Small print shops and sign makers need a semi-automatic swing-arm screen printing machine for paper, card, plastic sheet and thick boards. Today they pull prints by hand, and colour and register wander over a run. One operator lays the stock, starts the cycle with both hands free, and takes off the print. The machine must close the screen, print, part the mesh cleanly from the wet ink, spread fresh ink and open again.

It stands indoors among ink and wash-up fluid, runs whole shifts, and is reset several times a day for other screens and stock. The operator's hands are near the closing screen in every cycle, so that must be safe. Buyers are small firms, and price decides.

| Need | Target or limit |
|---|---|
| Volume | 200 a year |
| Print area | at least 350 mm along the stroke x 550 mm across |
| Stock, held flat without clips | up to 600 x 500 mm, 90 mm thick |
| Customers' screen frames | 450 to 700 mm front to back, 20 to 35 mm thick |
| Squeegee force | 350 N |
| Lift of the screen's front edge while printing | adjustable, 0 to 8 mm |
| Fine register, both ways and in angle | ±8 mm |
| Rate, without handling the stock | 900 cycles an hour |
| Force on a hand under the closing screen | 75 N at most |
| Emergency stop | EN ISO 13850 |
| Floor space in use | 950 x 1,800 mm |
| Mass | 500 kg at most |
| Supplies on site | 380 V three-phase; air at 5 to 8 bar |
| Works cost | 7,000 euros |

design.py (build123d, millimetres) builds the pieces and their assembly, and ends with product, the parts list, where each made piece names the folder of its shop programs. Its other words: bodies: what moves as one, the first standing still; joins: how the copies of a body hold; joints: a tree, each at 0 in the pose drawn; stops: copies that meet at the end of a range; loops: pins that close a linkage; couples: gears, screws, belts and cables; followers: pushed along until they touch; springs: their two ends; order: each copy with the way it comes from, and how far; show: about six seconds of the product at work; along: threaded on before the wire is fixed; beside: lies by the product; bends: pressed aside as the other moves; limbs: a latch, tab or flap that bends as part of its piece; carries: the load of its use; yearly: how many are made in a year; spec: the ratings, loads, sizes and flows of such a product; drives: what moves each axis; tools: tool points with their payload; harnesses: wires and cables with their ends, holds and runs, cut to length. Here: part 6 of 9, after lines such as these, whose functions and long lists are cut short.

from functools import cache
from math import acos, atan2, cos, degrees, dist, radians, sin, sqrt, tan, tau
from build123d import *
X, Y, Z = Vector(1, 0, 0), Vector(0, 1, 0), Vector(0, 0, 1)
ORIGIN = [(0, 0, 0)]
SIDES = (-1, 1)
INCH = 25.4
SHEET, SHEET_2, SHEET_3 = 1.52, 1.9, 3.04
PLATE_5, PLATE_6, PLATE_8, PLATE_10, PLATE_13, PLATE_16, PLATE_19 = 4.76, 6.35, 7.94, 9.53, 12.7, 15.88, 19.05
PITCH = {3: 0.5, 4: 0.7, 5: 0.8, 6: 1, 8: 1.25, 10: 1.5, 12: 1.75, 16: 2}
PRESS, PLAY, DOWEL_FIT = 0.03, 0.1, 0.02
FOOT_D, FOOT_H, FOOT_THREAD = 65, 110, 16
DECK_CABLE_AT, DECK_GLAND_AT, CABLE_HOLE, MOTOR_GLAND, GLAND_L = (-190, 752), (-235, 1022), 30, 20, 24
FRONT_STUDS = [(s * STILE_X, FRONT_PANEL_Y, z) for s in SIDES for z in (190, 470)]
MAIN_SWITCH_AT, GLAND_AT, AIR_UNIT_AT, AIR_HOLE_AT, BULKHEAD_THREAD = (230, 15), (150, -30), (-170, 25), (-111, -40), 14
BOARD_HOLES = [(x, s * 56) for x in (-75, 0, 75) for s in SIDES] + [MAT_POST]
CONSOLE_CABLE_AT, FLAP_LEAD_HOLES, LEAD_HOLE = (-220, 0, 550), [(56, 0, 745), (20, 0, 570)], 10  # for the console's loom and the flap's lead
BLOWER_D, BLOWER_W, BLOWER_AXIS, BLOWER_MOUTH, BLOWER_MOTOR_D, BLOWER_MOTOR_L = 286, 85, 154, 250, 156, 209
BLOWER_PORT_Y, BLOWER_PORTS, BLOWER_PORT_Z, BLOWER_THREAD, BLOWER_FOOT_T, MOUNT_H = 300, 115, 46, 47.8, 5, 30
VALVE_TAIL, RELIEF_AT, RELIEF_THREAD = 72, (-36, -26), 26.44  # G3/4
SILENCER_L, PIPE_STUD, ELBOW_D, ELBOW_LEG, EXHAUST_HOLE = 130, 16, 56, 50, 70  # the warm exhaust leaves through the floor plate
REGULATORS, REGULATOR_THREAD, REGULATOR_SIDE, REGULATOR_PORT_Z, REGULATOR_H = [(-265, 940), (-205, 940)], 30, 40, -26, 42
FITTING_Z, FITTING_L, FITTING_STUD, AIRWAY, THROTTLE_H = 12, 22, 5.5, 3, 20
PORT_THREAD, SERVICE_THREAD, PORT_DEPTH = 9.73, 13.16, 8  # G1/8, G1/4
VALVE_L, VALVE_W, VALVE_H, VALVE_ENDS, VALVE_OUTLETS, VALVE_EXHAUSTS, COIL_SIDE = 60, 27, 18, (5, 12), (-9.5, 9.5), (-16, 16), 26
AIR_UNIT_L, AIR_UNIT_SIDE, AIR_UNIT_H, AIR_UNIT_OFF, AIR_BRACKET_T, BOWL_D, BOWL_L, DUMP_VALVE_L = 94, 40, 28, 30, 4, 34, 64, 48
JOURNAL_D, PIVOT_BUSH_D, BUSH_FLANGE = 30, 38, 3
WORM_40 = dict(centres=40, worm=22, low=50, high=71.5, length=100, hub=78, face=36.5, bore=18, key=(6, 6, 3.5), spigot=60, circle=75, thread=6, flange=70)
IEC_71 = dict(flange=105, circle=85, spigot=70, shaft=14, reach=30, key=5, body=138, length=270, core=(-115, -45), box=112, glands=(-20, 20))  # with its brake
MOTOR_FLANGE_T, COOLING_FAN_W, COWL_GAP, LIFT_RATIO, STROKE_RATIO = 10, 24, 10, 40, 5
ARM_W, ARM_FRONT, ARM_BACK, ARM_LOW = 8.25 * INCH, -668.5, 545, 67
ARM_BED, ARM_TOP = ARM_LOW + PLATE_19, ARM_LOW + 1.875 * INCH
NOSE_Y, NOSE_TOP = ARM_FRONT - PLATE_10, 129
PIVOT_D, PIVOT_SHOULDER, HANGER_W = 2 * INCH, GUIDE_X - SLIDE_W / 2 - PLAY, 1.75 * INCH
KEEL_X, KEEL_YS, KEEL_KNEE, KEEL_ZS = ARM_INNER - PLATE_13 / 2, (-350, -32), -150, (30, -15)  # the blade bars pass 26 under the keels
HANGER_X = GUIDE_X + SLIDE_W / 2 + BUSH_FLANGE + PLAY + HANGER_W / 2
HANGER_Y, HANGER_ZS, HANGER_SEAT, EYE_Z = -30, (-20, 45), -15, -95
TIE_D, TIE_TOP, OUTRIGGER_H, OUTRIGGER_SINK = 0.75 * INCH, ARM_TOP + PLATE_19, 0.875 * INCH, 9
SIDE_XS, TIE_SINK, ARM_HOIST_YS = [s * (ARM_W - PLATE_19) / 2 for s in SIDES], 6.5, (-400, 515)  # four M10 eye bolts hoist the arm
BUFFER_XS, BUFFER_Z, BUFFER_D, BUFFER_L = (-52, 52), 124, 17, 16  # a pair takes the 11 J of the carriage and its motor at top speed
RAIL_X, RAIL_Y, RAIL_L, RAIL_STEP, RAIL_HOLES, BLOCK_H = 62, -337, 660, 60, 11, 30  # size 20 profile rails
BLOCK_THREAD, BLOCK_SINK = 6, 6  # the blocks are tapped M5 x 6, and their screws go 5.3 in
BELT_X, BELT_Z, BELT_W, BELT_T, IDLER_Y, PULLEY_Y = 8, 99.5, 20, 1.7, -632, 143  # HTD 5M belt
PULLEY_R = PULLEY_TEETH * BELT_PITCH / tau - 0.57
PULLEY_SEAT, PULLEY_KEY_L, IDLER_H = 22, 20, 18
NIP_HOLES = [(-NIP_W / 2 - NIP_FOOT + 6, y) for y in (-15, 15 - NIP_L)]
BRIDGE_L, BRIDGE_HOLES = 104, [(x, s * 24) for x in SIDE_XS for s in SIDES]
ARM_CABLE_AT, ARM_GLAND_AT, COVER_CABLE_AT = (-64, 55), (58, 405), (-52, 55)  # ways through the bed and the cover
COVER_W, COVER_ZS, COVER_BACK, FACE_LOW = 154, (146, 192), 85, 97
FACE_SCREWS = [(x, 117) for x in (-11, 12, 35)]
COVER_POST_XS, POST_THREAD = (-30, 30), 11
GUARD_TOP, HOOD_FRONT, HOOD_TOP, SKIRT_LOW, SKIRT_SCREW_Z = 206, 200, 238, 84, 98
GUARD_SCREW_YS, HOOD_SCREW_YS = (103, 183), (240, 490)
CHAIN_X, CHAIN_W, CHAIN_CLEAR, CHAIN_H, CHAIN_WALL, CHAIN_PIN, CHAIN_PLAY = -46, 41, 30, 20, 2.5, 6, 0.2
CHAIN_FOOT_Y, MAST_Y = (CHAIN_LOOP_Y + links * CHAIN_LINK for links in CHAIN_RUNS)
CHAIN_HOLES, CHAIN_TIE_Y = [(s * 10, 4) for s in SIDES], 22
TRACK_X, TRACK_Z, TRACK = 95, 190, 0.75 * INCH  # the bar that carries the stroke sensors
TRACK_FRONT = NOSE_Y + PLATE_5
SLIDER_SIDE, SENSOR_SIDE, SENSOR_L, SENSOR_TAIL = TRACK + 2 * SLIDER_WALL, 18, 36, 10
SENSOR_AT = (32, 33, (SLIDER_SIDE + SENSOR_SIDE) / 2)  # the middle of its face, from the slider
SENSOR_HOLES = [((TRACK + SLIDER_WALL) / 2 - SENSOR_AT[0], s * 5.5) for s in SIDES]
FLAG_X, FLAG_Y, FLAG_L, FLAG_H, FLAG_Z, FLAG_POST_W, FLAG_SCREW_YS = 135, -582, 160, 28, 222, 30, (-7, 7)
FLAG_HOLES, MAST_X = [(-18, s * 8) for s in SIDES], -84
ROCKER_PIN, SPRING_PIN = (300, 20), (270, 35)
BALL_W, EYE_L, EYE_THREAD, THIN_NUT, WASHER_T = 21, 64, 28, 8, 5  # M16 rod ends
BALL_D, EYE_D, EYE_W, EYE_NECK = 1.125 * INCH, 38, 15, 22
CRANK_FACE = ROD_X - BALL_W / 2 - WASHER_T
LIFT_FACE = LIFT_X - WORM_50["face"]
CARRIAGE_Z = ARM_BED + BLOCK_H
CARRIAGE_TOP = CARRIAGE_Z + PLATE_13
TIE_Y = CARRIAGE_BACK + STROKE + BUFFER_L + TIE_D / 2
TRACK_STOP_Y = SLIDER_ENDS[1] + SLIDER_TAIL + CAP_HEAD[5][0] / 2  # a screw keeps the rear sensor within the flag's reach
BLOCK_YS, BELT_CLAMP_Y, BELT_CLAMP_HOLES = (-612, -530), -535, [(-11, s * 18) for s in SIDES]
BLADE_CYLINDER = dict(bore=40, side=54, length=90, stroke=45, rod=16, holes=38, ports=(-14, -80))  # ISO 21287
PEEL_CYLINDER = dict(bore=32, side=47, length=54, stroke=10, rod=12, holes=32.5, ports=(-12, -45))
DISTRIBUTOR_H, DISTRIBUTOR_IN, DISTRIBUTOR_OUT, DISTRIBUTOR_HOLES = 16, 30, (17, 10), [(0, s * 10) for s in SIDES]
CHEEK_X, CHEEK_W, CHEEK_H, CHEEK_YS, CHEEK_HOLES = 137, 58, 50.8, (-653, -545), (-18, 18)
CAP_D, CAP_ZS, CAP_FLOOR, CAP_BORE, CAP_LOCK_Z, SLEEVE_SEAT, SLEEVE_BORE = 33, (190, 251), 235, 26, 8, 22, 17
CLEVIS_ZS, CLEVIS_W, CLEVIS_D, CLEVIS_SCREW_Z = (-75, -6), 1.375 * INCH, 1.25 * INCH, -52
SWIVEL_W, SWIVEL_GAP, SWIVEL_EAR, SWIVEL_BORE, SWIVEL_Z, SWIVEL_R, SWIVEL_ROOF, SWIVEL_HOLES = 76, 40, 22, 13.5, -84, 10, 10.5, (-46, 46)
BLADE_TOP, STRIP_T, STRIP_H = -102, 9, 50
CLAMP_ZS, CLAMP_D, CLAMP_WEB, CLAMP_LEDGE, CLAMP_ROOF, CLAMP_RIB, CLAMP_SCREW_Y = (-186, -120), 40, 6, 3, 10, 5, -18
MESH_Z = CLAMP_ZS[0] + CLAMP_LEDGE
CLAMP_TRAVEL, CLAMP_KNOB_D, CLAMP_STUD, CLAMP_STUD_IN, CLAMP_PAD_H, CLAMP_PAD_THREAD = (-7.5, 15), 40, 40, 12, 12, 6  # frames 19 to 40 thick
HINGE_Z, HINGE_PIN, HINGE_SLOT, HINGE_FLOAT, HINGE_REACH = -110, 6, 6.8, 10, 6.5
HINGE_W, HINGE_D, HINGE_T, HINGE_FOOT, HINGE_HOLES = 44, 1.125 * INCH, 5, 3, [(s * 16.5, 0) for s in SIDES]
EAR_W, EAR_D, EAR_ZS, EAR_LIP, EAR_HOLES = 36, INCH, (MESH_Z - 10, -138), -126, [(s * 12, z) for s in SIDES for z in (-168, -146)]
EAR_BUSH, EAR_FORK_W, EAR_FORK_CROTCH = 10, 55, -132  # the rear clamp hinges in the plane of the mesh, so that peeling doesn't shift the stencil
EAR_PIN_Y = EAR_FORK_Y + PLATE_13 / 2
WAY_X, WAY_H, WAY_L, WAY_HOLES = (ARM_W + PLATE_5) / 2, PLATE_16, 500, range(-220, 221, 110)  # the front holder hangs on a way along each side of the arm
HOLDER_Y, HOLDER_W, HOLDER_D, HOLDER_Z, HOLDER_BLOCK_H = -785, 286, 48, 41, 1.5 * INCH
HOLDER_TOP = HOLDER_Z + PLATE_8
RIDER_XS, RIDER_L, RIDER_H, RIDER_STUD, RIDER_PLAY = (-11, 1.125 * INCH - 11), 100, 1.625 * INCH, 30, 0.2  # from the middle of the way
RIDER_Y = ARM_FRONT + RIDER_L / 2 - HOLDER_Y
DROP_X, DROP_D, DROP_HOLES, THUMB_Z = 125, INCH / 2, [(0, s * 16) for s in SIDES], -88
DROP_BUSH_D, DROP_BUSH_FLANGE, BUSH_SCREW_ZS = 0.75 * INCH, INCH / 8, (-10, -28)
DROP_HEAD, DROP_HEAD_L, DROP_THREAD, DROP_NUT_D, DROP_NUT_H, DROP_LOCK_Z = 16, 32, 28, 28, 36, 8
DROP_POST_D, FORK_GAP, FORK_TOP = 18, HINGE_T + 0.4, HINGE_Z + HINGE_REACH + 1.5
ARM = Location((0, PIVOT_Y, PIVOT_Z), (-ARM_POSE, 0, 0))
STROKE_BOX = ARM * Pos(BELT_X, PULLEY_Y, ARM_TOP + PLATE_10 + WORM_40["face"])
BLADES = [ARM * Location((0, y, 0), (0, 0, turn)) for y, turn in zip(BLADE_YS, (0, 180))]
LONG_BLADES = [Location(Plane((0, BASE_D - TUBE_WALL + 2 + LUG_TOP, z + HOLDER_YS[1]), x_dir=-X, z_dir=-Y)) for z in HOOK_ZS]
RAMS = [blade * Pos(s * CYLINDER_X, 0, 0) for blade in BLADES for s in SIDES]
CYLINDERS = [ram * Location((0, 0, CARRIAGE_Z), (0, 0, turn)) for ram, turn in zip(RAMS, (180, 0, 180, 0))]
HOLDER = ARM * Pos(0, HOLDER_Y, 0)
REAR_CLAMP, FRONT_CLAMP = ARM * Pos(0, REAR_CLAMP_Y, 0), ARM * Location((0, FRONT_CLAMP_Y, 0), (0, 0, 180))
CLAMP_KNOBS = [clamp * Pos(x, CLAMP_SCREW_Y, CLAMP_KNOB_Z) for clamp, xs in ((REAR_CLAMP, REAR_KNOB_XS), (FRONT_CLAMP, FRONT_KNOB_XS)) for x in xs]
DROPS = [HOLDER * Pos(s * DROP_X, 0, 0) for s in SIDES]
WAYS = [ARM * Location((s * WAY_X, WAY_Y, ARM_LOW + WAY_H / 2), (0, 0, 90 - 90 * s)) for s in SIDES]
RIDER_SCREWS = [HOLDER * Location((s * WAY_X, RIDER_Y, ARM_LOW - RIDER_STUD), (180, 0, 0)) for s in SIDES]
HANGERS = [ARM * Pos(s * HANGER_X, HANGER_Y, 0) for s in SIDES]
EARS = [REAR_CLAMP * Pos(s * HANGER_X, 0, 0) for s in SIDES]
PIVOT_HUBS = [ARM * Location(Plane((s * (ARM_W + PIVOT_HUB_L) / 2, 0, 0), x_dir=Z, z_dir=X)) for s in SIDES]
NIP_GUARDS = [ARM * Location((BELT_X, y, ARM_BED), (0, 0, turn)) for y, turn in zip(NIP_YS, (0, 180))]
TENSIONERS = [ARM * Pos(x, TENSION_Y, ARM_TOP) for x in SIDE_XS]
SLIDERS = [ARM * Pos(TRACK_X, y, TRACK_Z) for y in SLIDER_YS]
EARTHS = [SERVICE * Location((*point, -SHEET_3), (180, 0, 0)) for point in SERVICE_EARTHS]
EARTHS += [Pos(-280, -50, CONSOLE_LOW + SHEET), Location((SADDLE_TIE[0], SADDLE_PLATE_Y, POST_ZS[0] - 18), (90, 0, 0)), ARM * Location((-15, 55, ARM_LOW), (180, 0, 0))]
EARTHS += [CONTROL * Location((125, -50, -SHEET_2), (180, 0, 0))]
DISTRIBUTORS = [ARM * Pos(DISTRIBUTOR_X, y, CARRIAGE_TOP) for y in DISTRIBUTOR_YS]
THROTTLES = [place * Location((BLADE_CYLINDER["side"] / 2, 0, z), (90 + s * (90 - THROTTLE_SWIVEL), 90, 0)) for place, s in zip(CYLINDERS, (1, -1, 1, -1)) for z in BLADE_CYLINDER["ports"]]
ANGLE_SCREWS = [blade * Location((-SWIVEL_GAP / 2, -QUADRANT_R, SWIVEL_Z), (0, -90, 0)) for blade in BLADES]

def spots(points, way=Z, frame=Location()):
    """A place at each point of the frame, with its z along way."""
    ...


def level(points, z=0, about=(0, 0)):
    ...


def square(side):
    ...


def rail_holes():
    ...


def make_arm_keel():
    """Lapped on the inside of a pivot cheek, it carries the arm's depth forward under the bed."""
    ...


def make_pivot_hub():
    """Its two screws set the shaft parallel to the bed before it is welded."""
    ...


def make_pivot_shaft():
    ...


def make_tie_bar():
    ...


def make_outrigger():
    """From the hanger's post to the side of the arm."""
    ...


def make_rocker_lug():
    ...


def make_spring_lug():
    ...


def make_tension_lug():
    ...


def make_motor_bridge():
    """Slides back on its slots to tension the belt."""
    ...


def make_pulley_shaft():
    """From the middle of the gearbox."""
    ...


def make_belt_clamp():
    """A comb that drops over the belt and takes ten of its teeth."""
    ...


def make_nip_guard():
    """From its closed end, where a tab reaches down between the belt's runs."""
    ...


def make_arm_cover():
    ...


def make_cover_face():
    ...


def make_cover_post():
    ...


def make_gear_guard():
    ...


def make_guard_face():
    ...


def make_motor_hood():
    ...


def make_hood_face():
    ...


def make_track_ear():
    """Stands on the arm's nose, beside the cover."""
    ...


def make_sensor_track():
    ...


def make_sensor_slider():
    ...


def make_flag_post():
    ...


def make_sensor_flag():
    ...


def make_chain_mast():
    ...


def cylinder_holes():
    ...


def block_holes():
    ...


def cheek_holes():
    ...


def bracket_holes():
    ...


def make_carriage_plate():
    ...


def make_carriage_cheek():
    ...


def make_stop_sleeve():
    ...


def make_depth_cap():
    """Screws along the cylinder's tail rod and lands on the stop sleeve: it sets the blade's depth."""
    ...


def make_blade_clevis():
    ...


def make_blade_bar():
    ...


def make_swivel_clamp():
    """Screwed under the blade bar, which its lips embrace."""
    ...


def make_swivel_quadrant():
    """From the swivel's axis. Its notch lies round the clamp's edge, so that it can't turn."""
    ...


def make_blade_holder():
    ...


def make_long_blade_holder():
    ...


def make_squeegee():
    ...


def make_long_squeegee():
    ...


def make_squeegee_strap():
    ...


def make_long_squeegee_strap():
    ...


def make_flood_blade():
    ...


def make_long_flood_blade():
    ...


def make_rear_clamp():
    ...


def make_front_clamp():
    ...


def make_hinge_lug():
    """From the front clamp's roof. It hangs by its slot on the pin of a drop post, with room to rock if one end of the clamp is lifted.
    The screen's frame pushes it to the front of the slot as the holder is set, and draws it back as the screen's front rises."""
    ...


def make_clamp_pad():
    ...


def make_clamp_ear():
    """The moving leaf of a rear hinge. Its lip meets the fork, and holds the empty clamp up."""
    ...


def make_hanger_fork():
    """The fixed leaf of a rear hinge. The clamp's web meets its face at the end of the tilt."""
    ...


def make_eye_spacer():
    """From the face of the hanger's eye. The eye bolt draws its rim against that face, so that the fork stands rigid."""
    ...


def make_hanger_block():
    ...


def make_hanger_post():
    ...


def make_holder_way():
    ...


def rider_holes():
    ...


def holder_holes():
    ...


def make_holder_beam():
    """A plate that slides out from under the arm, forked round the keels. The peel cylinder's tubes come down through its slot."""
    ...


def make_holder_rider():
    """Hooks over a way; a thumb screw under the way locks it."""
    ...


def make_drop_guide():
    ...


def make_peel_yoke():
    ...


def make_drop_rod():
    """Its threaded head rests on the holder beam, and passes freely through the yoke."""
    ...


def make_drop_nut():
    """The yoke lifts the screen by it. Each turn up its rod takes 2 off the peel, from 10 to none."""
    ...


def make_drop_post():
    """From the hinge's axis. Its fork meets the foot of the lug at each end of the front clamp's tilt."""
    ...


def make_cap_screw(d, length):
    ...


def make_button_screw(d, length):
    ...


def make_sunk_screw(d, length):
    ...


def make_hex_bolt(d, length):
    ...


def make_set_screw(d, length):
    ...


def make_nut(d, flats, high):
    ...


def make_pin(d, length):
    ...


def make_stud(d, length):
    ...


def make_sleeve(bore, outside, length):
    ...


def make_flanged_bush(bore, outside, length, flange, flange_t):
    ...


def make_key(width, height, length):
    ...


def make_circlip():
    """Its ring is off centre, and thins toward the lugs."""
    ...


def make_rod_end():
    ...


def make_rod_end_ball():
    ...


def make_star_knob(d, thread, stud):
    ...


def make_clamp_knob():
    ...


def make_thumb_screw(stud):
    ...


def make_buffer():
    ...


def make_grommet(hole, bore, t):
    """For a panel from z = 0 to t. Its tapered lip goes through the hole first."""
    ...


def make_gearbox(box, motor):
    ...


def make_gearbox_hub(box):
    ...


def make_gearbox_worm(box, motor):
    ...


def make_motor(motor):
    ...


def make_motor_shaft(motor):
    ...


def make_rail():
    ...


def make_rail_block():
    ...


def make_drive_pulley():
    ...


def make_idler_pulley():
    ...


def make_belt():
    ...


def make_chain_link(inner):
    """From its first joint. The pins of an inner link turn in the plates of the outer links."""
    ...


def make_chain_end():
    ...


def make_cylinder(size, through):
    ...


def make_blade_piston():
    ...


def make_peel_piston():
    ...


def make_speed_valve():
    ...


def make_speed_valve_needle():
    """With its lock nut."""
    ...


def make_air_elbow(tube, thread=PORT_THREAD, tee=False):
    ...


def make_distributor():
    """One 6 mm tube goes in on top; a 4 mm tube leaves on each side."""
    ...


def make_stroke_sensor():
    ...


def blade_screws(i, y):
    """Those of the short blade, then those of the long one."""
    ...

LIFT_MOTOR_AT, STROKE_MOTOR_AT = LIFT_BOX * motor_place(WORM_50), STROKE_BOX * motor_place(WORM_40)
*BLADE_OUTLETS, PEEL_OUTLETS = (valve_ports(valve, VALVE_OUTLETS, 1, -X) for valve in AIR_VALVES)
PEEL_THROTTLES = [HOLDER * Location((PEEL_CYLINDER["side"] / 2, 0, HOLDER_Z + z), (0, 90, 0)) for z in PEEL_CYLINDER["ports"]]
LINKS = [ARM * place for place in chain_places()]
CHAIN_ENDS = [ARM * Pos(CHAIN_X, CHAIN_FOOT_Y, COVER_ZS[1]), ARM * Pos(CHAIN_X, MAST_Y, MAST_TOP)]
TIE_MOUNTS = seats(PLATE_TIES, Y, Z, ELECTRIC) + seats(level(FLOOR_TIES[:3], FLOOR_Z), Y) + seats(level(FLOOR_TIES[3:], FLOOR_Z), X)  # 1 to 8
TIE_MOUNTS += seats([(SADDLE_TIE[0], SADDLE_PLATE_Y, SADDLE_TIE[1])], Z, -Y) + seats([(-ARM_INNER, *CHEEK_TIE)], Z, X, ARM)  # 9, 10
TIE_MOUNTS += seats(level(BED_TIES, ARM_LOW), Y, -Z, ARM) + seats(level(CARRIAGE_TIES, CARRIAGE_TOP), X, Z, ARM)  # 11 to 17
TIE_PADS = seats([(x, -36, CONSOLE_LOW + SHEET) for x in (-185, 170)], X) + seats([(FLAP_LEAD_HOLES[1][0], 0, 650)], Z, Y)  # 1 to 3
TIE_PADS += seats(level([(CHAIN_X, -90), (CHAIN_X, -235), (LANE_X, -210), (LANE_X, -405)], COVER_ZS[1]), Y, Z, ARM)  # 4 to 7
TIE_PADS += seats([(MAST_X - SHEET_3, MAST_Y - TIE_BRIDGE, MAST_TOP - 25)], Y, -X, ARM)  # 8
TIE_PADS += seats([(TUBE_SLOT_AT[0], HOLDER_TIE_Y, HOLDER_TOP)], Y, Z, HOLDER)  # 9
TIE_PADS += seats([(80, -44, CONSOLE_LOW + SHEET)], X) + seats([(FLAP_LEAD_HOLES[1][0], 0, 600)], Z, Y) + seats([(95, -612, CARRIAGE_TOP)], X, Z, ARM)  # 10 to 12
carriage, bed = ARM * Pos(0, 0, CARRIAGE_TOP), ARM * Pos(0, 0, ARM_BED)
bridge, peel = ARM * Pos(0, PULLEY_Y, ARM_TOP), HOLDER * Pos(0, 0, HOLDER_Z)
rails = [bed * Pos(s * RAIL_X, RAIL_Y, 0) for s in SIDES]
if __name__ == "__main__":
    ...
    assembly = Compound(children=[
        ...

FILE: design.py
        *[ARM * Pos(s * KEEL_X, 0, 0) * make_arm_keel() for s in SIDES],  # Arm keel
        *[place * make_pivot_hub() for place in PIVOT_HUBS],  # Pivot hub
        *[place * make_cap_screw(8, 12) for hub in PIVOT_HUBS for way in (X, Y) for place in spots([way * (PIVOT_D / 2 + 12)], way, hub)],  # Hub screw
        ARM * make_pivot_shaft(),  # Pivot shaft-1
        ARM * Pos(0, TIE_Y, TIE_TOP) * make_tie_bar(),  # Tie bar-1
        *[ARM * Pos(x, TIE_Y, TIE_TOP - TIE_SINK) * make_cap_screw(6, 25) for x in SIDE_XS],  # Tie bar screw
        *[place * Location((0, 0, ARM_TOP), (0, 0, 90 - 90 * s)) * make_outrigger() for s, place in zip(SIDES, HANGERS)],  # Outrigger
        ARM * Pos(CRANK_FACE, *ROCKER_PIN) * make_rocker_lug(),  # Rocker lug-1
        ARM * Pos(LIFT_FACE, *SPRING_PIN) * make_spring_lug(),  # Spring lug-1
        *[place * make_tension_lug() for place in TENSIONERS],  # Tension lug
        bed * Pos(*ARM_CABLE_AT) * make_flanged_bush(24, CABLE_HOLE + PRESS, 19, 36, 2),  # Cable bush-1
        *[place * make_rail() for place in rails],  # Rail
        *[place * make_cap_screw(5, 20) for rail in rails for place in spots(level(rail_holes(), 9), Z, rail)],  # Rail screw
        *[place * make_buffer() for y, way in ((ARM_FRONT, Y), (TIE_Y - TIE_D / 2, -Y)) for place in spots([(x, y, BUFFER_Z) for x in BUFFER_XS], way, ARM)],  # Buffer

        bridge * make_motor_bridge(),  # Motor bridge-1
        *[place * make_cap_screw(8, 25) for place in spots(level(BRIDGE_HOLES, PLATE_10), Z, bridge)],  # Bridge bolt
        *[place * Location((0, PLATE_10, PLATE_10 / 2), (-90, 0, 0)) * make_cap_screw(5, 25) for place in TENSIONERS],  # Tension screw
        STROKE_BOX * make_gearbox(WORM_40, IEC_71),  # Stroke gearbox-1
        STROKE_BOX * make_gearbox_hub(WORM_40),  # Stroke gearbox hub-1
        STROKE_MOTOR_AT * make_gearbox_worm(WORM_40, IEC_71),  # Stroke gearbox worm-1
        STROKE_MOTOR_AT * make_motor(IEC_71),  # Stroke motor-1
        STROKE_MOTOR_AT * make_motor_shaft(IEC_71),  # Stroke motor shaft-1
        *[place * make_hex_bolt(6, 20) for place in spots(level(square(IEC_71["circle"] / sqrt(2)), MOTOR_FLANGE_T), Z, STROKE_MOTOR_AT)],  # Stroke motor bolt
        *[place * make_sunk_screw(6, 20) for place in spots(level(square(WORM_40["circle"] / sqrt(2)), -WORM_40["face"] - PLATE_10), -Z, STROKE_BOX)],  # Stroke gearbox screw
        STROKE_BOX * make_pulley_shaft(),  # Pulley shaft-1
        STROKE_BOX * Location(Plane((0, WORM_40["key"][2] - WORM_40["bore"] / 2, 0), x_dir=Z, z_dir=-Y)) * make_key(6, 6, 63),  # Pulley key-1
        ARM * Location(Plane((BELT_X, PULLEY_Y + WORM_40["key"][2] - PULLEY_SEAT / 2, BELT_Z), x_dir=Z, z_dir=-Y)) * make_key(6, 6, PULLEY_KEY_L),  # Pulley seat key-1
        STROKE_BOX * Pos(0, 0, WORM_40["hub"] / 2) * make_circlip(),  # Pulley circlip-1
        ARM * Pos(BELT_X, PULLEY_Y, BELT_Z) * make_drive_pulley(),  # Drive pulley-1
        ARM * Location((BELT_X, PULLEY_Y + PULLEY_SEAT / 2 + 9, BELT_Z), (-90, 0, 0)) * make_set_screw(6, 10),  # Pulley set screw-1
        ARM * Pos(BELT_X, IDLER_Y, BELT_Z) * make_idler_pulley(),  # Idler pulley-1
        bed * Pos(BELT_X, IDLER_Y, 0) * make_sleeve(8.1, 22, IDLER_H),  # Idler bearing-1
        bed * Pos(BELT_X, IDLER_Y, IDLER_H) * make_cap_screw(8, 35),  # Idler bolt-1
        ARM * Pos(BELT_X, (IDLER_Y + PULLEY_Y) / 2, BELT_Z) * make_belt(),  # Belt-1
        *[place * make_nip_guard() for place in NIP_GUARDS],  # Nip guard
        *[place * make_button_screw(4, 8) for guard in NIP_GUARDS for place in spots(level(NIP_HOLES, SHEET), Z, guard)],  # Nip guard screw

        *[ARM * Pos(x, TIE_Y, TIE_TOP) * make_cover_post() for x in COVER_POST_XS],  # Cover post
        ARM * make_arm_cover(),  # Arm cover-1
        ARM * Pos(*COVER_CABLE_AT, COVER_ZS[1] - SHEET) * make_grommet(CABLE_HOLE, 24, SHEET),  # Panel grommet-1
        ARM * Pos(0, NOSE_Y, 0) * make_cover_face(),  # Cover face-1
        *[place * make_cap_screw(6, 10) for place in spots([(x, NOSE_Y - SHEET, z) for x, z in FACE_SCREWS], -Y, ARM)],  # Face screw
        *[ARM * Pos(x, TIE_Y, COVER_ZS[1]) * make_button_screw(6, 12) for x in COVER_POST_XS],  # Cover screw
        ARM * make_gear_guard(),  # Gear guard-1
        ARM * Pos(0, COVER_BACK, 0) * make_guard_face(),  # Guard face-1
        ARM * make_motor_hood(),  # Motor hood-1
        ARM * Pos(0, HOOD_FRONT, 0) * make_hood_face(),  # Hood face-1
        *[place * make_button_screw(5, 10) for s in SIDES for place in spots([(s * (ARM_W / 2 + SHEET), y, SKIRT_SCREW_Z) for y in GUARD_SCREW_YS + HOOD_SCREW_YS], X * s, ARM)],  # Hood screw
        *[place * make_chain_link(True) for place in LINKS[::2]],  # Chain inner link
        *[place * make_chain_link(False) for place in LINKS[1::2]],  # Chain outer link
        *[place * make_flanged_bush(4, 5.4, 0.9, 7.9, 2) for place in spots(level(CHAIN_HOLES, -SHEET), -Z, CHAIN_ENDS[0])],  # Chain nut
        *[place * make_button_screw(4, 8) for place in spots(level(CHAIN_HOLES, CHAIN_WALL), Z, CHAIN_ENDS[0])],  # Chain screw
        ARM * Pos(TRACK_X, TRACK_FRONT, TRACK_Z) * make_track_ear(),  # Track ear-1
        ARM * Pos(TRACK_X, TRACK_FRONT, TRACK_Z) * make_sensor_track(),  # Sensor track-1
        *[ARM * Location((TRACK_X, y, TRACK_Z), (turn, 0, 0)) * make_cap_screw(6, 16) for y, turn in ((NOSE_Y, 90), (COVER_BACK + SHEET_3, -90))],  # Track screw
        ARM * Pos(TRACK_X, TRACK_STOP_Y, TRACK_Z + TRACK / 2) * make_cap_screw(5, 10),  # Track stop-1
        *[place * make_sensor_slider() for place in SLIDERS],  # Sensor slider
        *[place * Pos(0, 0, TRACK / 2 + 10) * make_star_knob(32, 6, 10) for place in SLIDERS],  # Slider knob
        *[place * Pos(*SENSOR_AT) * make_stroke_sensor() for place in SLIDERS],  # Stroke sensor
        *[place * make_cap_screw(3, 25) for slider in SLIDERS for place in spots(level(SENSOR_HOLES, SENSOR_SIDE / 2), Z, slider * Pos(*SENSOR_AT))],  # Stroke sensor screw

        *[bed * Location((s * RAIL_X, y, 0), (0, 0, turn)) * make_rail_block() for s in SIDES for y, turn in zip(BLOCK_YS, (180, 0))],  # Rail block
        carriage * make_carriage_plate(),  # Carriage plate-1
        *[place * Pos(0, 0, -BLOCK_SINK) * make_cap_screw(5, 12) for place in spots(block_holes(), Z, carriage)],  # Block screw
        *[ARM * Location((s * CHEEK_X, y, CARRIAGE_Z), (0, 0, 90 - 90 * s)) * make_carriage_cheek() for s in SIDES for y in CHEEK_YS],  # Carriage cheek
        ARM * Pos(BELT_X + PULLEY_R, BELT_CLAMP_Y, CARRIAGE_Z) * make_belt_clamp(),  # Belt clamp-1
        *[place * Pos(0, 0, -5.5) * make_cap_screw(5, 20) for place in spots(cheek_holes(), Z, carriage)],  # Cheek screw
        carriage * Pos(FLAG_X, FLAG_Y, 0) * make_flag_post(),  # Flag post-1
        ARM * Pos(FLAG_X - SHEET_3, FLAG_Y, FLAG_Z) * make_sensor_flag(),  # Sensor flag-1
        *[place * make_button_screw(4, 6) for place in spots([(FLAG_X, FLAG_Y + y, FLAG_Z) for y in FLAG_SCREW_YS], X, ARM)],  # Flag screw
        carriage * Pos(MAST_X, MAST_Y, 0) * make_chain_mast(),  # Chain mast-1
        *[place * make_chain_end() for place in CHAIN_ENDS],  # Chain end
        *[place * make_button_screw(4, 8) for place in spots(level(CHAIN_HOLES, CHAIN_WALL), Z, CHAIN_ENDS[1])],  # Chain end screw
        *[place * Pos(0, 0, SHEET_3) * make_cap_screw(5, 12) for place in spots(bracket_holes(), Z, carriage)],  # Bracket screw
        *[place * barrel for barrel in [make_cylinder(BLADE_CYLINDER, True)] for place in CYLINDERS],  # Blade cylinder
        *[place * make_blade_piston() for place in CYLINDERS],  # Blade piston
        *[place * make_cap_screw(6, 25) for place in spots(cylinder_holes(), Z, carriage)],  # Cylinder screw
        *[place * make_speed_valve() for place in THROTTLES + PEEL_THROTTLES],  # Speed valve
        *[place * make_speed_valve_needle() for place in THROTTLES + PEEL_THROTTLES],  # Speed valve needle
        *[place * make_distributor() for place in DISTRIBUTORS],  # Distributor
        *[place * make_cap_screw(4, 25) for distributor in DISTRIBUTORS for place in spots(level(DISTRIBUTOR_HOLES, DISTRIBUTOR_H), Z, distributor)],  # Distributor screw
        *[place * Pos(0, 0, CARRIAGE_TOP) * make_stop_sleeve() for place in RAMS],  # Stop sleeve
        *[place * Pos(0, 0, CAP_FLOOR) * make_depth_cap() for place in RAMS],  # Depth cap
        *[ram * Location((-16, 0, CAP_FLOOR + CAP_LOCK_Z), (0, -90, 0)) * make_set_screw(5, 10) for ram in RAMS],  # Cap lock screw
        *[place * make_blade_clevis() for place in RAMS],  # Blade clevis
        *[place * Location((0, -CLEVIS_D / 2, CLEVIS_SCREW_Z), (90, 0, 0)) * make_cap_screw(8, 30) for place in RAMS],  # Clevis screw
        *[place * make_blade_bar() for place in BLADES],  # Blade bar
        *[place * make_swivel_clamp() for place in BLADES],  # Swivel clamp
        *[place * make_button_screw(6, 12) for blade in BLADES for place in spots([(x, 0, SWIVEL_Z + SWIVEL_ROOF) for x in SWIVEL_HOLES], -Z, blade)],  # Swivel clamp screw
        *[place * Location((SWIVEL_GAP / 2 - PLAY, 0, SWIVEL_Z), (0, 90, 0)) * make_sleeve(8.4, 13, 0.8) for place in BLADES],  # Swivel washer
        *[place * Location((SWIVEL_GAP / 2 - PLAY + 0.8, 0, SWIVEL_Z), (0, 90, 0)) * make_cap_screw(8, 55) for place in BLADES],  # Swivel bolt
        *[place * Pos(-SWIVEL_GAP / 2, 0, SWIVEL_Z) * make_swivel_quadrant() for place in BLADES],  # Swivel quadrant
        *[place * make_sleeve(6.4, 12, 1.6) for place in ANGLE_SCREWS],  # Angle washer
        *[place * Pos(0, 0, 1.6) * make_cap_screw(6, 20) for place in ANGLE_SCREWS],  # Angle screw
        *[place * make_blade_holder() for place in BLADES],  # Blade holder
        BLADES[0] * Location((0, STRIP_T / 2, BLADE_TOP), (90, 0, 0)) * make_squeegee(),  # Squeegee-1
        BLADES[0] * Location((0, -STRIP_T / 2, BLADE_TOP), (90, 0, 0)) * make_squeegee_strap(),  # Squeegee strap-1
        *[place * make_button_screw(5, 20) for place in blade_screws(0, -STRIP_T / 2 - PLATE_5)],  # Squeegee screw
        BLADES[1] * Location((0, STRIP_T / 2, BLADE_TOP), (90, 0, 0)) * make_flood_blade(),  # Flood blade-1
        *[place * make_button_screw(5, 10) for place in blade_screws(1, STRIP_T / 2 - SHEET_3)],  # Flood blade screw
        *[place * make_long_blade_holder() for place in LONG_BLADES],  # Long blade holder
        LONG_BLADES[0] * Location((0, STRIP_T / 2, BLADE_TOP), (90, 0, 0)) * make_long_squeegee(),  # Long squeegee-1
        LONG_BLADES[0] * Location((0, -STRIP_T / 2, BLADE_TOP), (90, 0, 0)) * make_long_squeegee_strap(),  # Long squeegee strap-1
        LONG_BLADES[1] * Location((0, STRIP_T / 2, BLADE_TOP), (90, 0, 0)) * make_long_flood_blade(),  # Long flood blade-1

        *[place * make_hanger_block() for place in HANGERS],  # Hanger block
        *[place * Location((0, JOURNAL_D / 2 + 10 - HANGER_Y, 0), (-90, 0, 0)) * make_set_screw(8, 10) for place in HANGERS],  # Hanger set screw
        *[place * Pos(0, 0, HANGER_ZS[1]) * make_hanger_post() for place in HANGERS],  # Hanger post
        *[place * Pos(0, 0, ARM_TOP - OUTRIGGER_SINK) * make_cap_screw(8, 25) for place in HANGERS],  # Tie screw
        *[place * Pos(0, 0, HANGER_ZS[1] + 25) * make_stud(16, 125) for place in HANGERS],  # Hanger stud
        *[place * Pos(0, 0, z) * make_nut(16, 24, THIN_NUT) for z in (HANGER_SEAT - THIN_NUT, EYE_Z + EYE_L) for place in HANGERS],  # Hanger nut
        *[place * Location((0, 0, EYE_Z), (180, 0, 0)) * make_rod_end() for place in HANGERS],  # Hanger eye
        *[place * Location((0, 0, EYE_Z), (180, 0, 0)) * make_rod_end_ball() for place in HANGERS],  # Hanger eye ball
        *[place * Location((0, EYE_W / 2, EYE_Z), (-90, 0, 0)) * make_eye_spacer() for place in HANGERS],  # Eye spacer
        *[place * Location((0, -BALL_W / 2, EYE_Z), (90, 0, 0)) * make_cap_screw(16, 55) for place in HANGERS],  # Eye bolt
        *[place * Pos(0, EAR_PIN_Y, 0) * make_hanger_fork() for place in EARS],  # Hanger fork
        *[place * Location((-EAR_FORK_W / 2, EAR_PIN_Y, MESH_Z), (0, 90, 0)) * make_pin(HINGE_PIN, EAR_FORK_W) for place in EARS],  # Ear pin
        *[place * make_clamp_ear() for place in EARS],  # Clamp ear
        *[place * make_sleeve(HINGE_PIN + 0.03, EAR_BUSH + PRESS, EAR_BUSH) for ear in EARS for s in SIDES for place in spots([(s * EAR_W / 2, EAR_PIN_Y, MESH_Z)], X * -s, ear)],  # Ear bush
        *[place * make_sunk_screw(5, 16) for place in spots([(s * HANGER_X + x, -CLAMP_WEB, z) for s in SIDES for x, z in EAR_HOLES], -Y, REAR_CLAMP)],  # Ear screw
        REAR_CLAMP * make_rear_clamp(),  # Rear clamp-1
        FRONT_CLAMP * make_front_clamp(),  # Front clamp-1
        *[place * make_clamp_knob() for place in CLAMP_KNOBS],  # Clamp knob
        *[place * Pos(0, 0, CLAMP_STUD_IN) * make_stud(8, CLAMP_STUD + CLAMP_STUD_IN) for place in CLAMP_KNOBS],  # Clamp screw
        *[place * Pos(0, 0, CLAMP_PAD_THREAD - CLAMP_STUD) * make_clamp_pad() for place in CLAMP_KNOBS],  # Clamp pad

        *[place * make_holder_way() for place in WAYS],  # Holder way
        *[place * make_sunk_screw(5, 16) for way in WAYS for place in spots([(PLATE_5 / 2, y) for y in WAY_HOLES], X, way)],  # Way screw
        HOLDER * Pos(0, 0, HOLDER_TOP) * make_holder_beam(),  # Holder beam-1

        *[HOLDER * Location((s * WAY_X, RIDER_Y, HOLDER_TOP), (0, 0, 90 - 90 * s)) * make_holder_rider() for s in SIDES],  # Holder rider
        *[place * make_sleeve(5.3, 10, 1) for place in spots(level(rider_holes(), HOLDER_Z), -Z, HOLDER)],  # Beam washer
        *[place * make_cap_screw(5, 20) for place in spots(level(rider_holes(), HOLDER_Z - 1), -Z, HOLDER)],  # Beam screw
        *[place * make_thumb_screw(RIDER_STUD) for place in RIDER_SCREWS],  # Rider screw
        *[place * Location((0, 0, HOLDER_Z), (0, 0, 90 - 90 * s)) * make_drop_guide() for s, place in zip(SIDES, DROPS)],  # Drop guide
        *[place * make_set_screw(5, 6) for s, drop in zip(SIDES, DROPS) for place in spots([(s * (DROP_BUSH_D / 2 + 6), 0, HOLDER_Z + z) for z in BUSH_SCREW_ZS], X * s, drop)],  # Bush screw
        *[place * Location((0, 0, HOLDER_Z - HOLDER_BLOCK_H), (180, 0, 0)) * make_flanged_bush(DROP_D + 0.06, DROP_BUSH_D + PRESS, 1.375 * INCH, INCH, DROP_BUSH_FLANGE) for place in DROPS],  # Drop bush
        *[place * Pos(0, 0, HOLDER_TOP) * make_sunk_screw(5, 20) for place in spots(holder_holes(), Z, HOLDER)],  # Holder screw
        peel * make_cylinder(PEEL_CYLINDER, False),  # Peel cylinder-1
        peel * make_peel_piston(),  # Peel piston-1
        *[place * make_sunk_screw(6, 20) for place in spots(level(square(PEEL_CYLINDER["holes"]), HOLDER_TOP), Z, HOLDER)],  # Peel cylinder screw
        *[place * make_air_elbow(4) for place in PEEL_OUTLETS],  # Air elbow
        HOLDER * Pos(0, 0, HOLDER_TOP + PLATE_6) * make_peel_yoke(),  # Peel yoke-1
        HOLDER * Pos(0, 0, HOLDER_TOP + PLATE_6) * make_sunk_screw(6, 16),  # Yoke screw-1
        *[place * Pos(0, 0, HOLDER_TOP) * make_drop_rod() for place in DROPS],  # Drop rod
        *[place * Pos(0, 0, HOLDER_TOP + PLATE_6) * make_drop_nut() for place in DROPS],  # Drop nut
        *[place * Location((0, DROP_HEAD / 2 + 6, HOLDER_TOP + PLATE_6 + DROP_LOCK_Z), (-90, 0, 0)) * make_set_screw(5, 6) for place in DROPS],  # Drop lock screw
        *[place * Pos(0, 0, HINGE_Z) * make_drop_post() for place in DROPS],  # Drop post
        *[place * Location((-DROP_POST_D / 2, 0, HINGE_Z), (0, 90, 0)) * make_pin(HINGE_PIN, DROP_POST_D) for place in DROPS],  # Hinge pin
        *[place * Pos(0, 0, CLAMP_ZS[1]) * make_hinge_lug() for place in DROPS],  # Hinge lug
        *[place * make_button_screw(5, 12) for drop in DROPS for place in spots(level(HINGE_HOLES, CLAMP_ZS[1] + HINGE_FOOT), Z, drop)],  # Hinge screw
        *[place * Location((0, -DROP_D / 2 - 12, THUMB_Z), (90, 0, 0)) * make_thumb_screw(12) for place in DROPS],  # Post screw
    ])


# The parts list


def tapped(d, points, way, depth, pitch=None, male=False):
    return [{"male": male, "d": d, "pitch": pitch or PITCH[d], "from": list(Vector(point)), "to": list(Vector(point) + way * depth)} for point in points]


def threaded(d, points, way, length, pitch=None):
    return tapped(d, points, way, length, pitch, male=True)


def made(count, material, finish, **more):
    return count, {"material": material, "finish": finish, **more}


def standard(count, name, finish="blackened steel"):
    return count, {"bought": name, "finish": finish}


def unit(count, name, material, finish, grams, **more):
    return count, {"bought": name, "material": material, "finish": finish, "grams": grams, **more}


def grommet(count, hole, bore, panel, grams):
    return unit(count, f"rubber grommet {hole} x {bore}, {panel} mm panel", "rubber", "black rubber", grams)


def weld_stud(count):
    return unit(count, "weld stud M6 x 20, ISO 13918 PT, steel 4.8, copper plated", S235, "copper", 3.7, threads=threaded(6, [(0, 0, 2)], Z, 18))


def gearbox_threads(box):
    return [thread for s in SIDES for thread in tapped(box["thread"], level(square(box["circle"] / sqrt(2)), s * box["face"]), Z * -s, 14)]


def motor_threads(motor):
    return tapped(6, square(motor["circle"] / sqrt(2)), -Z, 13)


def cylinder_threads(size):
    return tapped(6, square(size["holes"]), -Z, 16) + tapped(PORT_THREAD, [(size["side"] / 2, 0, z) for z in size["ports"]], -X, 6, 0.907)


S235, S355, DC01, FREE_STEEL = "mild steel S235", "structural steel S355", "steel DC01", "free-cutting steel 11SMnPb30"
ALU, STAINLESS = "aluminium 6061-T6", "stainless steel 304"
NAVY, SLATE, DARK, GREY, WHITE, RED = "#414761 paint", "#525f7a paint", "#474953 paint", "#9a9fb2 paint", "#eceef2 paint", "#c8302e paint"
BRIGHT, ZINC, BLACK, PLASTIC = "aluminium", "zinc steel", "blackened steel", "black plastic"

LIFT_GEARBOX = "worm gearbox 050, ratio 40, bore 25, motor 80 B14, 76 N m"
LIFT_MOTOR = "IEC brake motor 80 B14, 0.75 kW, 1400 rpm, 400 V, spring brake 8 N m with fast cut-off rectifier"
STROKE_GEARBOX = "worm gearbox 040, ratio 5, bore 18, motor 71 B14, 34 N m"
STROKE_MOTOR = "IEC brake motor 71 B14, 0.37 kW, 1370 rpm, 400 V, spring brake 4 N m, 24 V DC"
HEIGHT_GEARBOX = "worm gearbox 025, ratio 5, bore 12, hollow worm 12.7, thrust 5 kN"
LEAD_SCREW = "lead screw Tr20x4 with machined ends and flanged bronze nut"
RAIL = "profile rail and carriage 20, standard, 660 long, 17.8 kN"
ROD_END, LEFT_ROD_END = (f"female rod end M16, {hand}-hand, bore 16, 28.5 kN" for hand in ("right", "left"))
IDLER = "toothed idler HTD 5M, 30 teeth, 20 wide, on two ball bearings"
BLADE_RAM, PEEL_RAM = "compact air cylinder 40 x 45, through rod, ends M12x1.25, extended to order: 52 and 134 out", "compact air cylinder 32 x 10"
FLAP_SWITCH = "plunger limit switch M12x1, 2 NC, positive opening at 0.5, travel 4"
RESET_SWITCH = "industrial push button 22 mm, momentary, flush, blue, 1 NO"
STOP, POT, MAIN, PEDAL = "emergency stop 22, head 40, twist release, 2 NC", "potentiometer 16, 10k linear", "main switch 4-pole 16 A 400 V, lockable", "foot switch, momentary, 10 A 250 V"
RING_BLOWER = "ring blower 2RB 410 with its three-phase motor, 0.85 kW, 145 m3/h, 160 mbar, G1 1/2"
SERVICE_UNIT = "air service unit G1/4, filter-regulator with gauge, lubricator, 800 L/min"
REGULATOR = "air pressure regulator G1/8, 0.5 to 8 bar, with reverse flow, gauge in the knob, panel mount"
AIR_VALVE = "pneumatic solenoid valve 5/2, G1/8, 24 V DC"
METER, SPEED_KNOB = "moving-coil panel meter 72 x 42, 10 V", "control knob 20 with skirt and aluminium cap, push-on 6"
FAN = "axial fan 120 x 120 x 25 with brushless motor, 24 V 4 W, 135 m3/h"
STAR_KNOB, SPEED_VALVE = "flat star knob 40, M8x40 stud", "elbow throttle valve G1/8, push-in 4"
DRAG_CHAIN = "drag chain 15 x 30 inside, R 38, 17 links, with end brackets"
REGULATOR_PORTS = [port for s in SIDES for port in tapped(PORT_THREAD, [(0, s * REGULATOR_SIDE / 2, REGULATOR_PORT_Z)], Y * -s, PORT_DEPTH, 0.907)]
FITTING = threaded(PORT_THREAD, ORIGIN, -Z, FITTING_STUD, 0.907)
SERVICE_FITTING = threaded(SERVICE_THREAD, ORIGIN, -Z, FITTING_STUD, 1.337)
PIPE_END = threaded(BLOWER_THREAD, ORIGIN, -Z, PIPE_STUD, 2.309)
SERVICE_PORTS = [port for s in SIDES for port in tapped(SERVICE_THREAD, [(s * AIR_UNIT_L / 2, 0, AIR_UNIT_OFF)], X * -s, PORT_DEPTH, 1.337)]
VALVE_PORTS = [port for s, xs in zip(SIDES, ((0, *VALVE_EXHAUSTS), VALVE_OUTLETS))
               for port in tapped(PORT_THREAD, [(x, s * VALVE_W / 2, VALVE_H / 2) for x in xs], Y * -s, PORT_DEPTH, 0.907)]

PARTS = {
    "Front leg": made(2, S235, NAVY),
    "Rear leg": made(2, S235, NAVY),
    "Low side rail": made(2, S235, NAVY),
    "Top side rail": made(2, S235, NAVY),
    "Low cross rail": made(4, S235, NAVY),
    "Top cross rail": made(3, S235, NAVY),
    "Front top rail": made(1, S235, NAVY),
    "Front sole": made(2, S235, NAVY, threads=tapped(FOOT_THREAD, ORIGIN, -Z, PLATE_10)),
    "Rear sole": made(2, S235, NAVY, threads=tapped(FOOT_THREAD, ORIGIN, Z, PLATE_10)),
    "Panel stile": made(2, S235, NAVY),
    "Panel sill": made(1, S235, NAVY),
    "Panel stud": weld_stud(len(FRONT_STUDS)),
    "Floor plate": made(1, S235, NAVY),
    "Deck": made(1, S235, NAVY),
    "Hoist block": made(2, S235, NAVY),
    "Plinth": made(1, S235, NAVY),
    "Rear plinth": made(2, S235, NAVY),
    "Panel tab": made(12, S235, NAVY),
    "Service plate": made(1, S235, NAVY),
    "Foot": unit(4, "levelling foot M16, disc 65", "steel", ZINC, 420, threads=threaded(FOOT_THREAD, [(0, 0, FOOT_H)], -Z, 80)),
    "Foot nut": standard(4, "ISO4035 M16", ZINC),
    "Earth stud": weld_stud(len(EARTHS)),
    "Earth washer": standard(len(EARTHS), "ISO7089 M6", ZINC),
    "Earth nut": standard(len(EARTHS), "ISO4032 M6", ZINC),
    "Deck grommet": grommet(1, CABLE_HOLE, 24, 5, 5),
    "Motor gland": unit(2, "cable gland M20x1.5, with a seal for two cables", "PA6", PLASTIC, 12, threads=threaded(MOTOR_GLAND, ORIGIN, -Z, 10, 1.5)),
    "Motor gland nut": unit(1, "gland nut M20x1.5", "PA6", PLASTIC, 2, threads=tapped(MOTOR_GLAND, ORIGIN, Z, 5, 1.5)),
    "Tie mount": unit(len(TIE_MOUNTS), "screw mount M4 for cable ties", "PA6", PLASTIC, 0.6),
    "Tie mount screw": standard(len(TIE_MOUNTS), "ISO7380 M4x6", ZINC),
    "Tie pad": unit(len(TIE_PADS), "self-adhesive mount 19 x 19 for cable ties", "PA6", "white plastic", 0.8),
    "Panel grommet": grommet(1, CABLE_HOLE, 24, 1.5, 4),
    "Apron grommet": grommet(1, CABLE_HOLE, 24, 2, 4),
    "Lead grommet": grommet(2, LEAD_HOLE, 7, 2, 1),
    "Side panel": made(2, DC01, WHITE),
    "Rear panel": made(1, DC01, WHITE),
    "Blade hook": made(4, DC01, WHITE),
    "Panel screw": standard(12, "ISO7380 M5x10", ZINC),
    "Front panel": made(1, DC01, WHITE),
    "Panel washer": standard(len(FRONT_STUDS), "ISO7089 M6", ZINC),
    "Panel nut": standard(len(FRONT_STUDS), "ISO4032 M6", ZINC),

    "Apron": made(1, DC01, GREY),
    "Console": made(1, DC01, SLATE),
    "Console end": made(1, DC01, SLATE),
    "Left console end": made(1, DC01, SLATE),
    "Console strap": made(2, S235, SLATE),
    "Console screw": standard(4, "ISO4762 M6x12"),
    "Console nut": standard(4, "CLINCH M4", ZINC),
    "Control plate": made(1, DC01, WHITE),
    "Control overlay": made(1, "PET", "#e4e8f0 plastic"),
    "Control plate screw": standard(4, "ISO7380 M4x8", ZINC),
    "Key mat": made(1, "silicone", "#d3d88c plastic"),
    "Board standoff": standard(len(BOARD_HOLES), "STANDOFF M3x12", ZINC),
    "Control board": made(1, "FR4", "green plastic"),
    "Board screw": standard(len(BOARD_HOLES), "ISO7380 M3x8", ZINC),
    "Display": unit(1, "graphic LCD module 128 x 96 dots, 5 V", "glass", "#303c8c plastic", 60),
    "Meter": unit(1, METER, "ABS", PLASTIC, 70),
    "Meter dial": unit(1, METER, "acrylic", "white plastic", 3),
    "Meter needle": unit(1, METER, "aluminium", "black paint", 0.1),
    "Potentiometer": unit(2, POT, "steel", ZINC, 6, threads=threaded(7, ORIGIN, Z, 6.5, 0.75)),
    "Potentiometer shaft": unit(2, POT, "aluminium", BRIGHT, 2),
    "Potentiometer nut": unit(2, "panel nut M7x0.75", "brass", ZINC, 1, threads=tapped(7, ORIGIN, Z, 2, 0.75)),
    "Speed knob": unit(2, SPEED_KNOB, "ABS", PLASTIC, 4),
    "Speed knob cap": unit(2, SPEED_KNOB, "aluminium", BRIGHT, 0.2),
    "Emergency stop": unit(1, STOP, "PA6", PLASTIC, 40, threads=threaded(22, ORIGIN, -Z, 14, 1)),
    "Emergency stop button": unit(1, STOP, "PA6", "#d8404a plastic", 15),
    "Switch nut": unit(1, "panel nut M22x1", "PA6", PLASTIC, 2, threads=tapped(22, ORIGIN, Z, 6, 1)),
    "Reset switch": unit(1, RESET_SWITCH, "PA6", PLASTIC, 12, threads=threaded(22, ORIGIN, -Z, 14, 1.5)),
    "Reset button": unit(1, RESET_SWITCH, "PC", "blue plastic", 2.5),
    "Reset nut": unit(1, RESET_SWITCH, "PA6", "grey plastic", 1.5, threads=tapped(22, ORIGIN, Z, 5, 1.5)),
    "Reset contact": unit(1, RESET_SWITCH, "PA6", "grey plastic", 19),
    "Pedal socket": unit(1, "circular socket GX16, 3 pins", "zinc", "chrome", 10, threads=threaded(16, ORIGIN, -Z, 10, 1) + threaded(16, [(0, 0, 2)], Z, 6, 1)),
    "Socket nut": unit(1, "panel nut M16x1", "brass", ZINC, 3, threads=tapped(16, ORIGIN, Z, 3, 1)),
    "Pedal plug": unit(1, "circular plug GX16, 3 pins", "zinc", "chrome", 20, threads=tapped(16, [(0, 0, 2.5)], Z, 5.5, 1)),
    "Pedal base": unit(1, PEDAL, "steel", "black paint", 120),
    "Pedal tread": unit(1, PEDAL, "steel", "#a3afc2 paint", 80),

    "Electrical plate": made(1, "galvanised steel DX51D", ZINC),
    "Electrical plate screw": standard(4, "ISO4762 M6x10"),
    "Inverter": unit(2, "frequency inverter 0.75 kW, 400 V, 2.3 A, 105 x 143 x 158, with safe torque off", "PC-ABS", "dark grey plastic", 1400),
    "Inverter screw": standard(8, "ISO7380 M4x10", ZINC),
    "DIN rail": unit(2, "top-hat rail 35 x 7.5, 420 long", "steel", ZINC, 150),
    "Wire duct": unit(2, "slotted wiring duct 30 x 50, 420 long", "PVC", "grey plastic", 100),
    "Duct lid": unit(2, "snap-on lid for wiring duct 30, 420 long", "PVC", "grey plastic", 30),
    "DIN rail screw": standard(8, "ISO7380 M4x8", ZINC),
    "Breaker": unit(1, "circuit breaker 3-pole C10 400 V", "PA6", "white plastic", 340),
    "Motor protector": unit(1, "motor protection switch 1.6 to 2.5 A 400 V", "PA6", "grey plastic", 290),
    "Contactor": unit(2, "snap-on mini contactor, 3 poles, 4 kW, 1 NO and 1 NC, coil 24 V DC", "PA6", "grey plastic", 220),
    "Brake relay": unit(1, "rail relay 2-pole 8 A, coil 24 V DC with diode", "PA6", "blue plastic", 60),
    "Stroke brake relay": unit(1, "rail solid-state relay 24 V DC 3 A for inductive loads, with suppressor diode, input 24 V 9 mA", "PA6", "grey plastic", 35),
    "Safety relay": unit(1, "safety relay 24 V, two channels, monitored manual reset", "PA6", "yellow plastic", 190),
    "Power supply": unit(1, "rail power supply 24 V 5 A 120 W", "PC", "grey plastic", 600),
    "Terminal": unit(7, "rail terminal 2.5 mm2, two levels, with end plate", "PA6", "grey plastic", 14),
    "Sensor terminal": unit(4, "rail terminal 2.5 mm2, three levels, with end plate", "PA6", "grey plastic", 20),
    "Motor terminal": unit(3, "rail terminal 2.5 mm2, three levels and earth, with end plate", "PA6", "grey plastic", 28),
    "Earth terminal": unit(2, "rail earth terminal 2.5 mm2, with end plate", "PA6", "green plastic", 10),
    "Rail end stop": unit(4, "snap-on end stop for 35 rail", "PA6", "grey plastic", 5),
    "Fan": unit(1, FAN, "PBT-GF30", PLASTIC, 110),
    "Fan rotor": unit(1, FAN, "PBT-GF30", PLASTIC, 60),
    "Fan guard": unit(1, "finger guard grille 120", "PA6", PLASTIC, 14),
    "Fan screw": standard(4, "ISO4762 M4x35", ZINC),
    "Fan filter": unit(1, "dust filter 120, washable mesh in a magnet frame", "ferrite magnet", PLASTIC, 45),
    "Main switch": unit(1, MAIN, "PA6", "yellow plastic", 140),
    "Main switch handle": unit(1, MAIN, "PA6", "red plastic", 20),
    "Main switch screw": standard(4, "ISO7380 M4x10", ZINC),
    "Mains gland": unit(1, "cable gland M20x1.5", "PA6", PLASTIC, 12, threads=threaded(20, ORIGIN, -Z, 10, 1.5)),
    "Gland nut": unit(1, "gland nut M20x1.5", "PA6", PLASTIC, 2, threads=tapped(20, ORIGIN, Z, 5, 1.5)),
    "Air service unit": unit(1, SERVICE_UNIT, "aluminium", "grey paint", 280, threads=SERVICE_PORTS),
    "Air unit bowl": unit(2, SERVICE_UNIT, "PC", "clear", 24),
    "Air unit knob": unit(1, SERVICE_UNIT, "PA6", PLASTIC, 32),
    "Air unit gauge": unit(1, SERVICE_UNIT, "ABS", "white plastic", 40),
    "Air unit screw": standard(2, "ISO7380 M5x10", ZINC),
    "Bulkhead union": unit(1, "push-in bulkhead union M14x1, tube 6", "brass", "chrome", 28, threads=threaded(BULKHEAD_THREAD, ORIGIN, -Z, 24, 1)),
    "Bulkhead nut": unit(1, "panel nut M14x1", "brass", ZINC, 2.5, threads=tapped(BULKHEAD_THREAD, ORIGIN, Z, 3, 1)),
    "Air inlet": unit(1, "quick coupling plug DN 7.2, G1/4", "brass", "brass", 16, threads=SERVICE_FITTING),
    "Dump valve": unit(1, "hand slide valve 3/2, G1/4, lockable", "brass", "chrome", 85, threads=SERVICE_FITTING + tapped(SERVICE_THREAD, [(0, 0, DUMP_VALVE_L)], -Z, 9, 1.337)),
    "Service elbow": unit(1, "push-in elbow G1/4, tube 6", "brass", "chrome", 20, threads=SERVICE_FITTING),
    "Supply tee": unit(2, "push-in branch tee G1/8, tube 6", "brass", "chrome", 16, threads=FITTING),
    "Valve elbow": unit(9, "push-in elbow G1/8, tube 6", "brass", "chrome", 12, threads=FITTING),
    "Valve silencer": unit(6, "flat sintered silencer G1/8", "brass", "brass", 6, threads=FITTING),
    "Air valve": unit(3, AIR_VALVE, "aluminium", BRIGHT, 58, threads=VALVE_PORTS),
    "Air valve ends": unit(3, AIR_VALVE, "PA6", PLASTIC, 8),
    "Air valve coil": unit(3, AIR_VALVE, "pa6 over copper", PLASTIC, 55),
    "Valve screw": standard(6, "ISO4762 M3x25"),
    "Regulator": unit(2, REGULATOR, "zinc", PLASTIC, 160, threads=threaded(REGULATOR_THREAD, ORIGIN, Z, 14, 1.5) + REGULATOR_PORTS),
    "Regulator gauge": unit(2, REGULATOR, "ABS", "white plastic", 2),
    "Regulator nut": unit(2, "panel nut M30x1.5", "PA6", PLASTIC, 3, threads=tapped(REGULATOR_THREAD, ORIGIN, Z, 6, 1.5)),

    "Blower mount": unit(4, "rubber mount 40 x 30, M10 stud and socket", "rubber", "black rubber", 60, threads=threaded(10, ORIGIN, -Z, 4.5) + tapped(10, [(0, 0, MOUNT_H)], -Z, 12)),
    "Blower": unit(1, RING_BLOWER, "aluminium", "grey paint", 5900, threads=tapped(BLOWER_THREAD, [(s * BLOWER_PORTS / 2, BLOWER_MOUTH, BLOWER_PORT_Z) for s in SIDES], -Y, 18, 2.309)),
    "Blower motor": unit(1, RING_BLOWER, "aluminium and steel", "grey paint", 4900),
    "Blower impeller": unit(1, RING_BLOWER, "aluminium and steel", BRIGHT, 4200),
    "Blower screw": standard(4, "ISO4762 M10x16"),
    "Vacuum valve": unit(1, "vacuum solenoid valve 3/2, G1 1/2, hose tail 38, 24 V DC 18 W", "aluminium", "black paint", 1200, threads=threaded(BLOWER_THREAD, [(0, 16, 0)], -Y, 20, 2.309) + tapped(RELIEF_THREAD, [RELIEF_AT], X, 14, 1.814)),
    "Relief valve": unit(1, "vacuum relief valve G3/4, set to 140 mbar", "brass", "brass", 330, threads=threaded(RELIEF_THREAD, ORIGIN, -Z, 11, 1.814)),
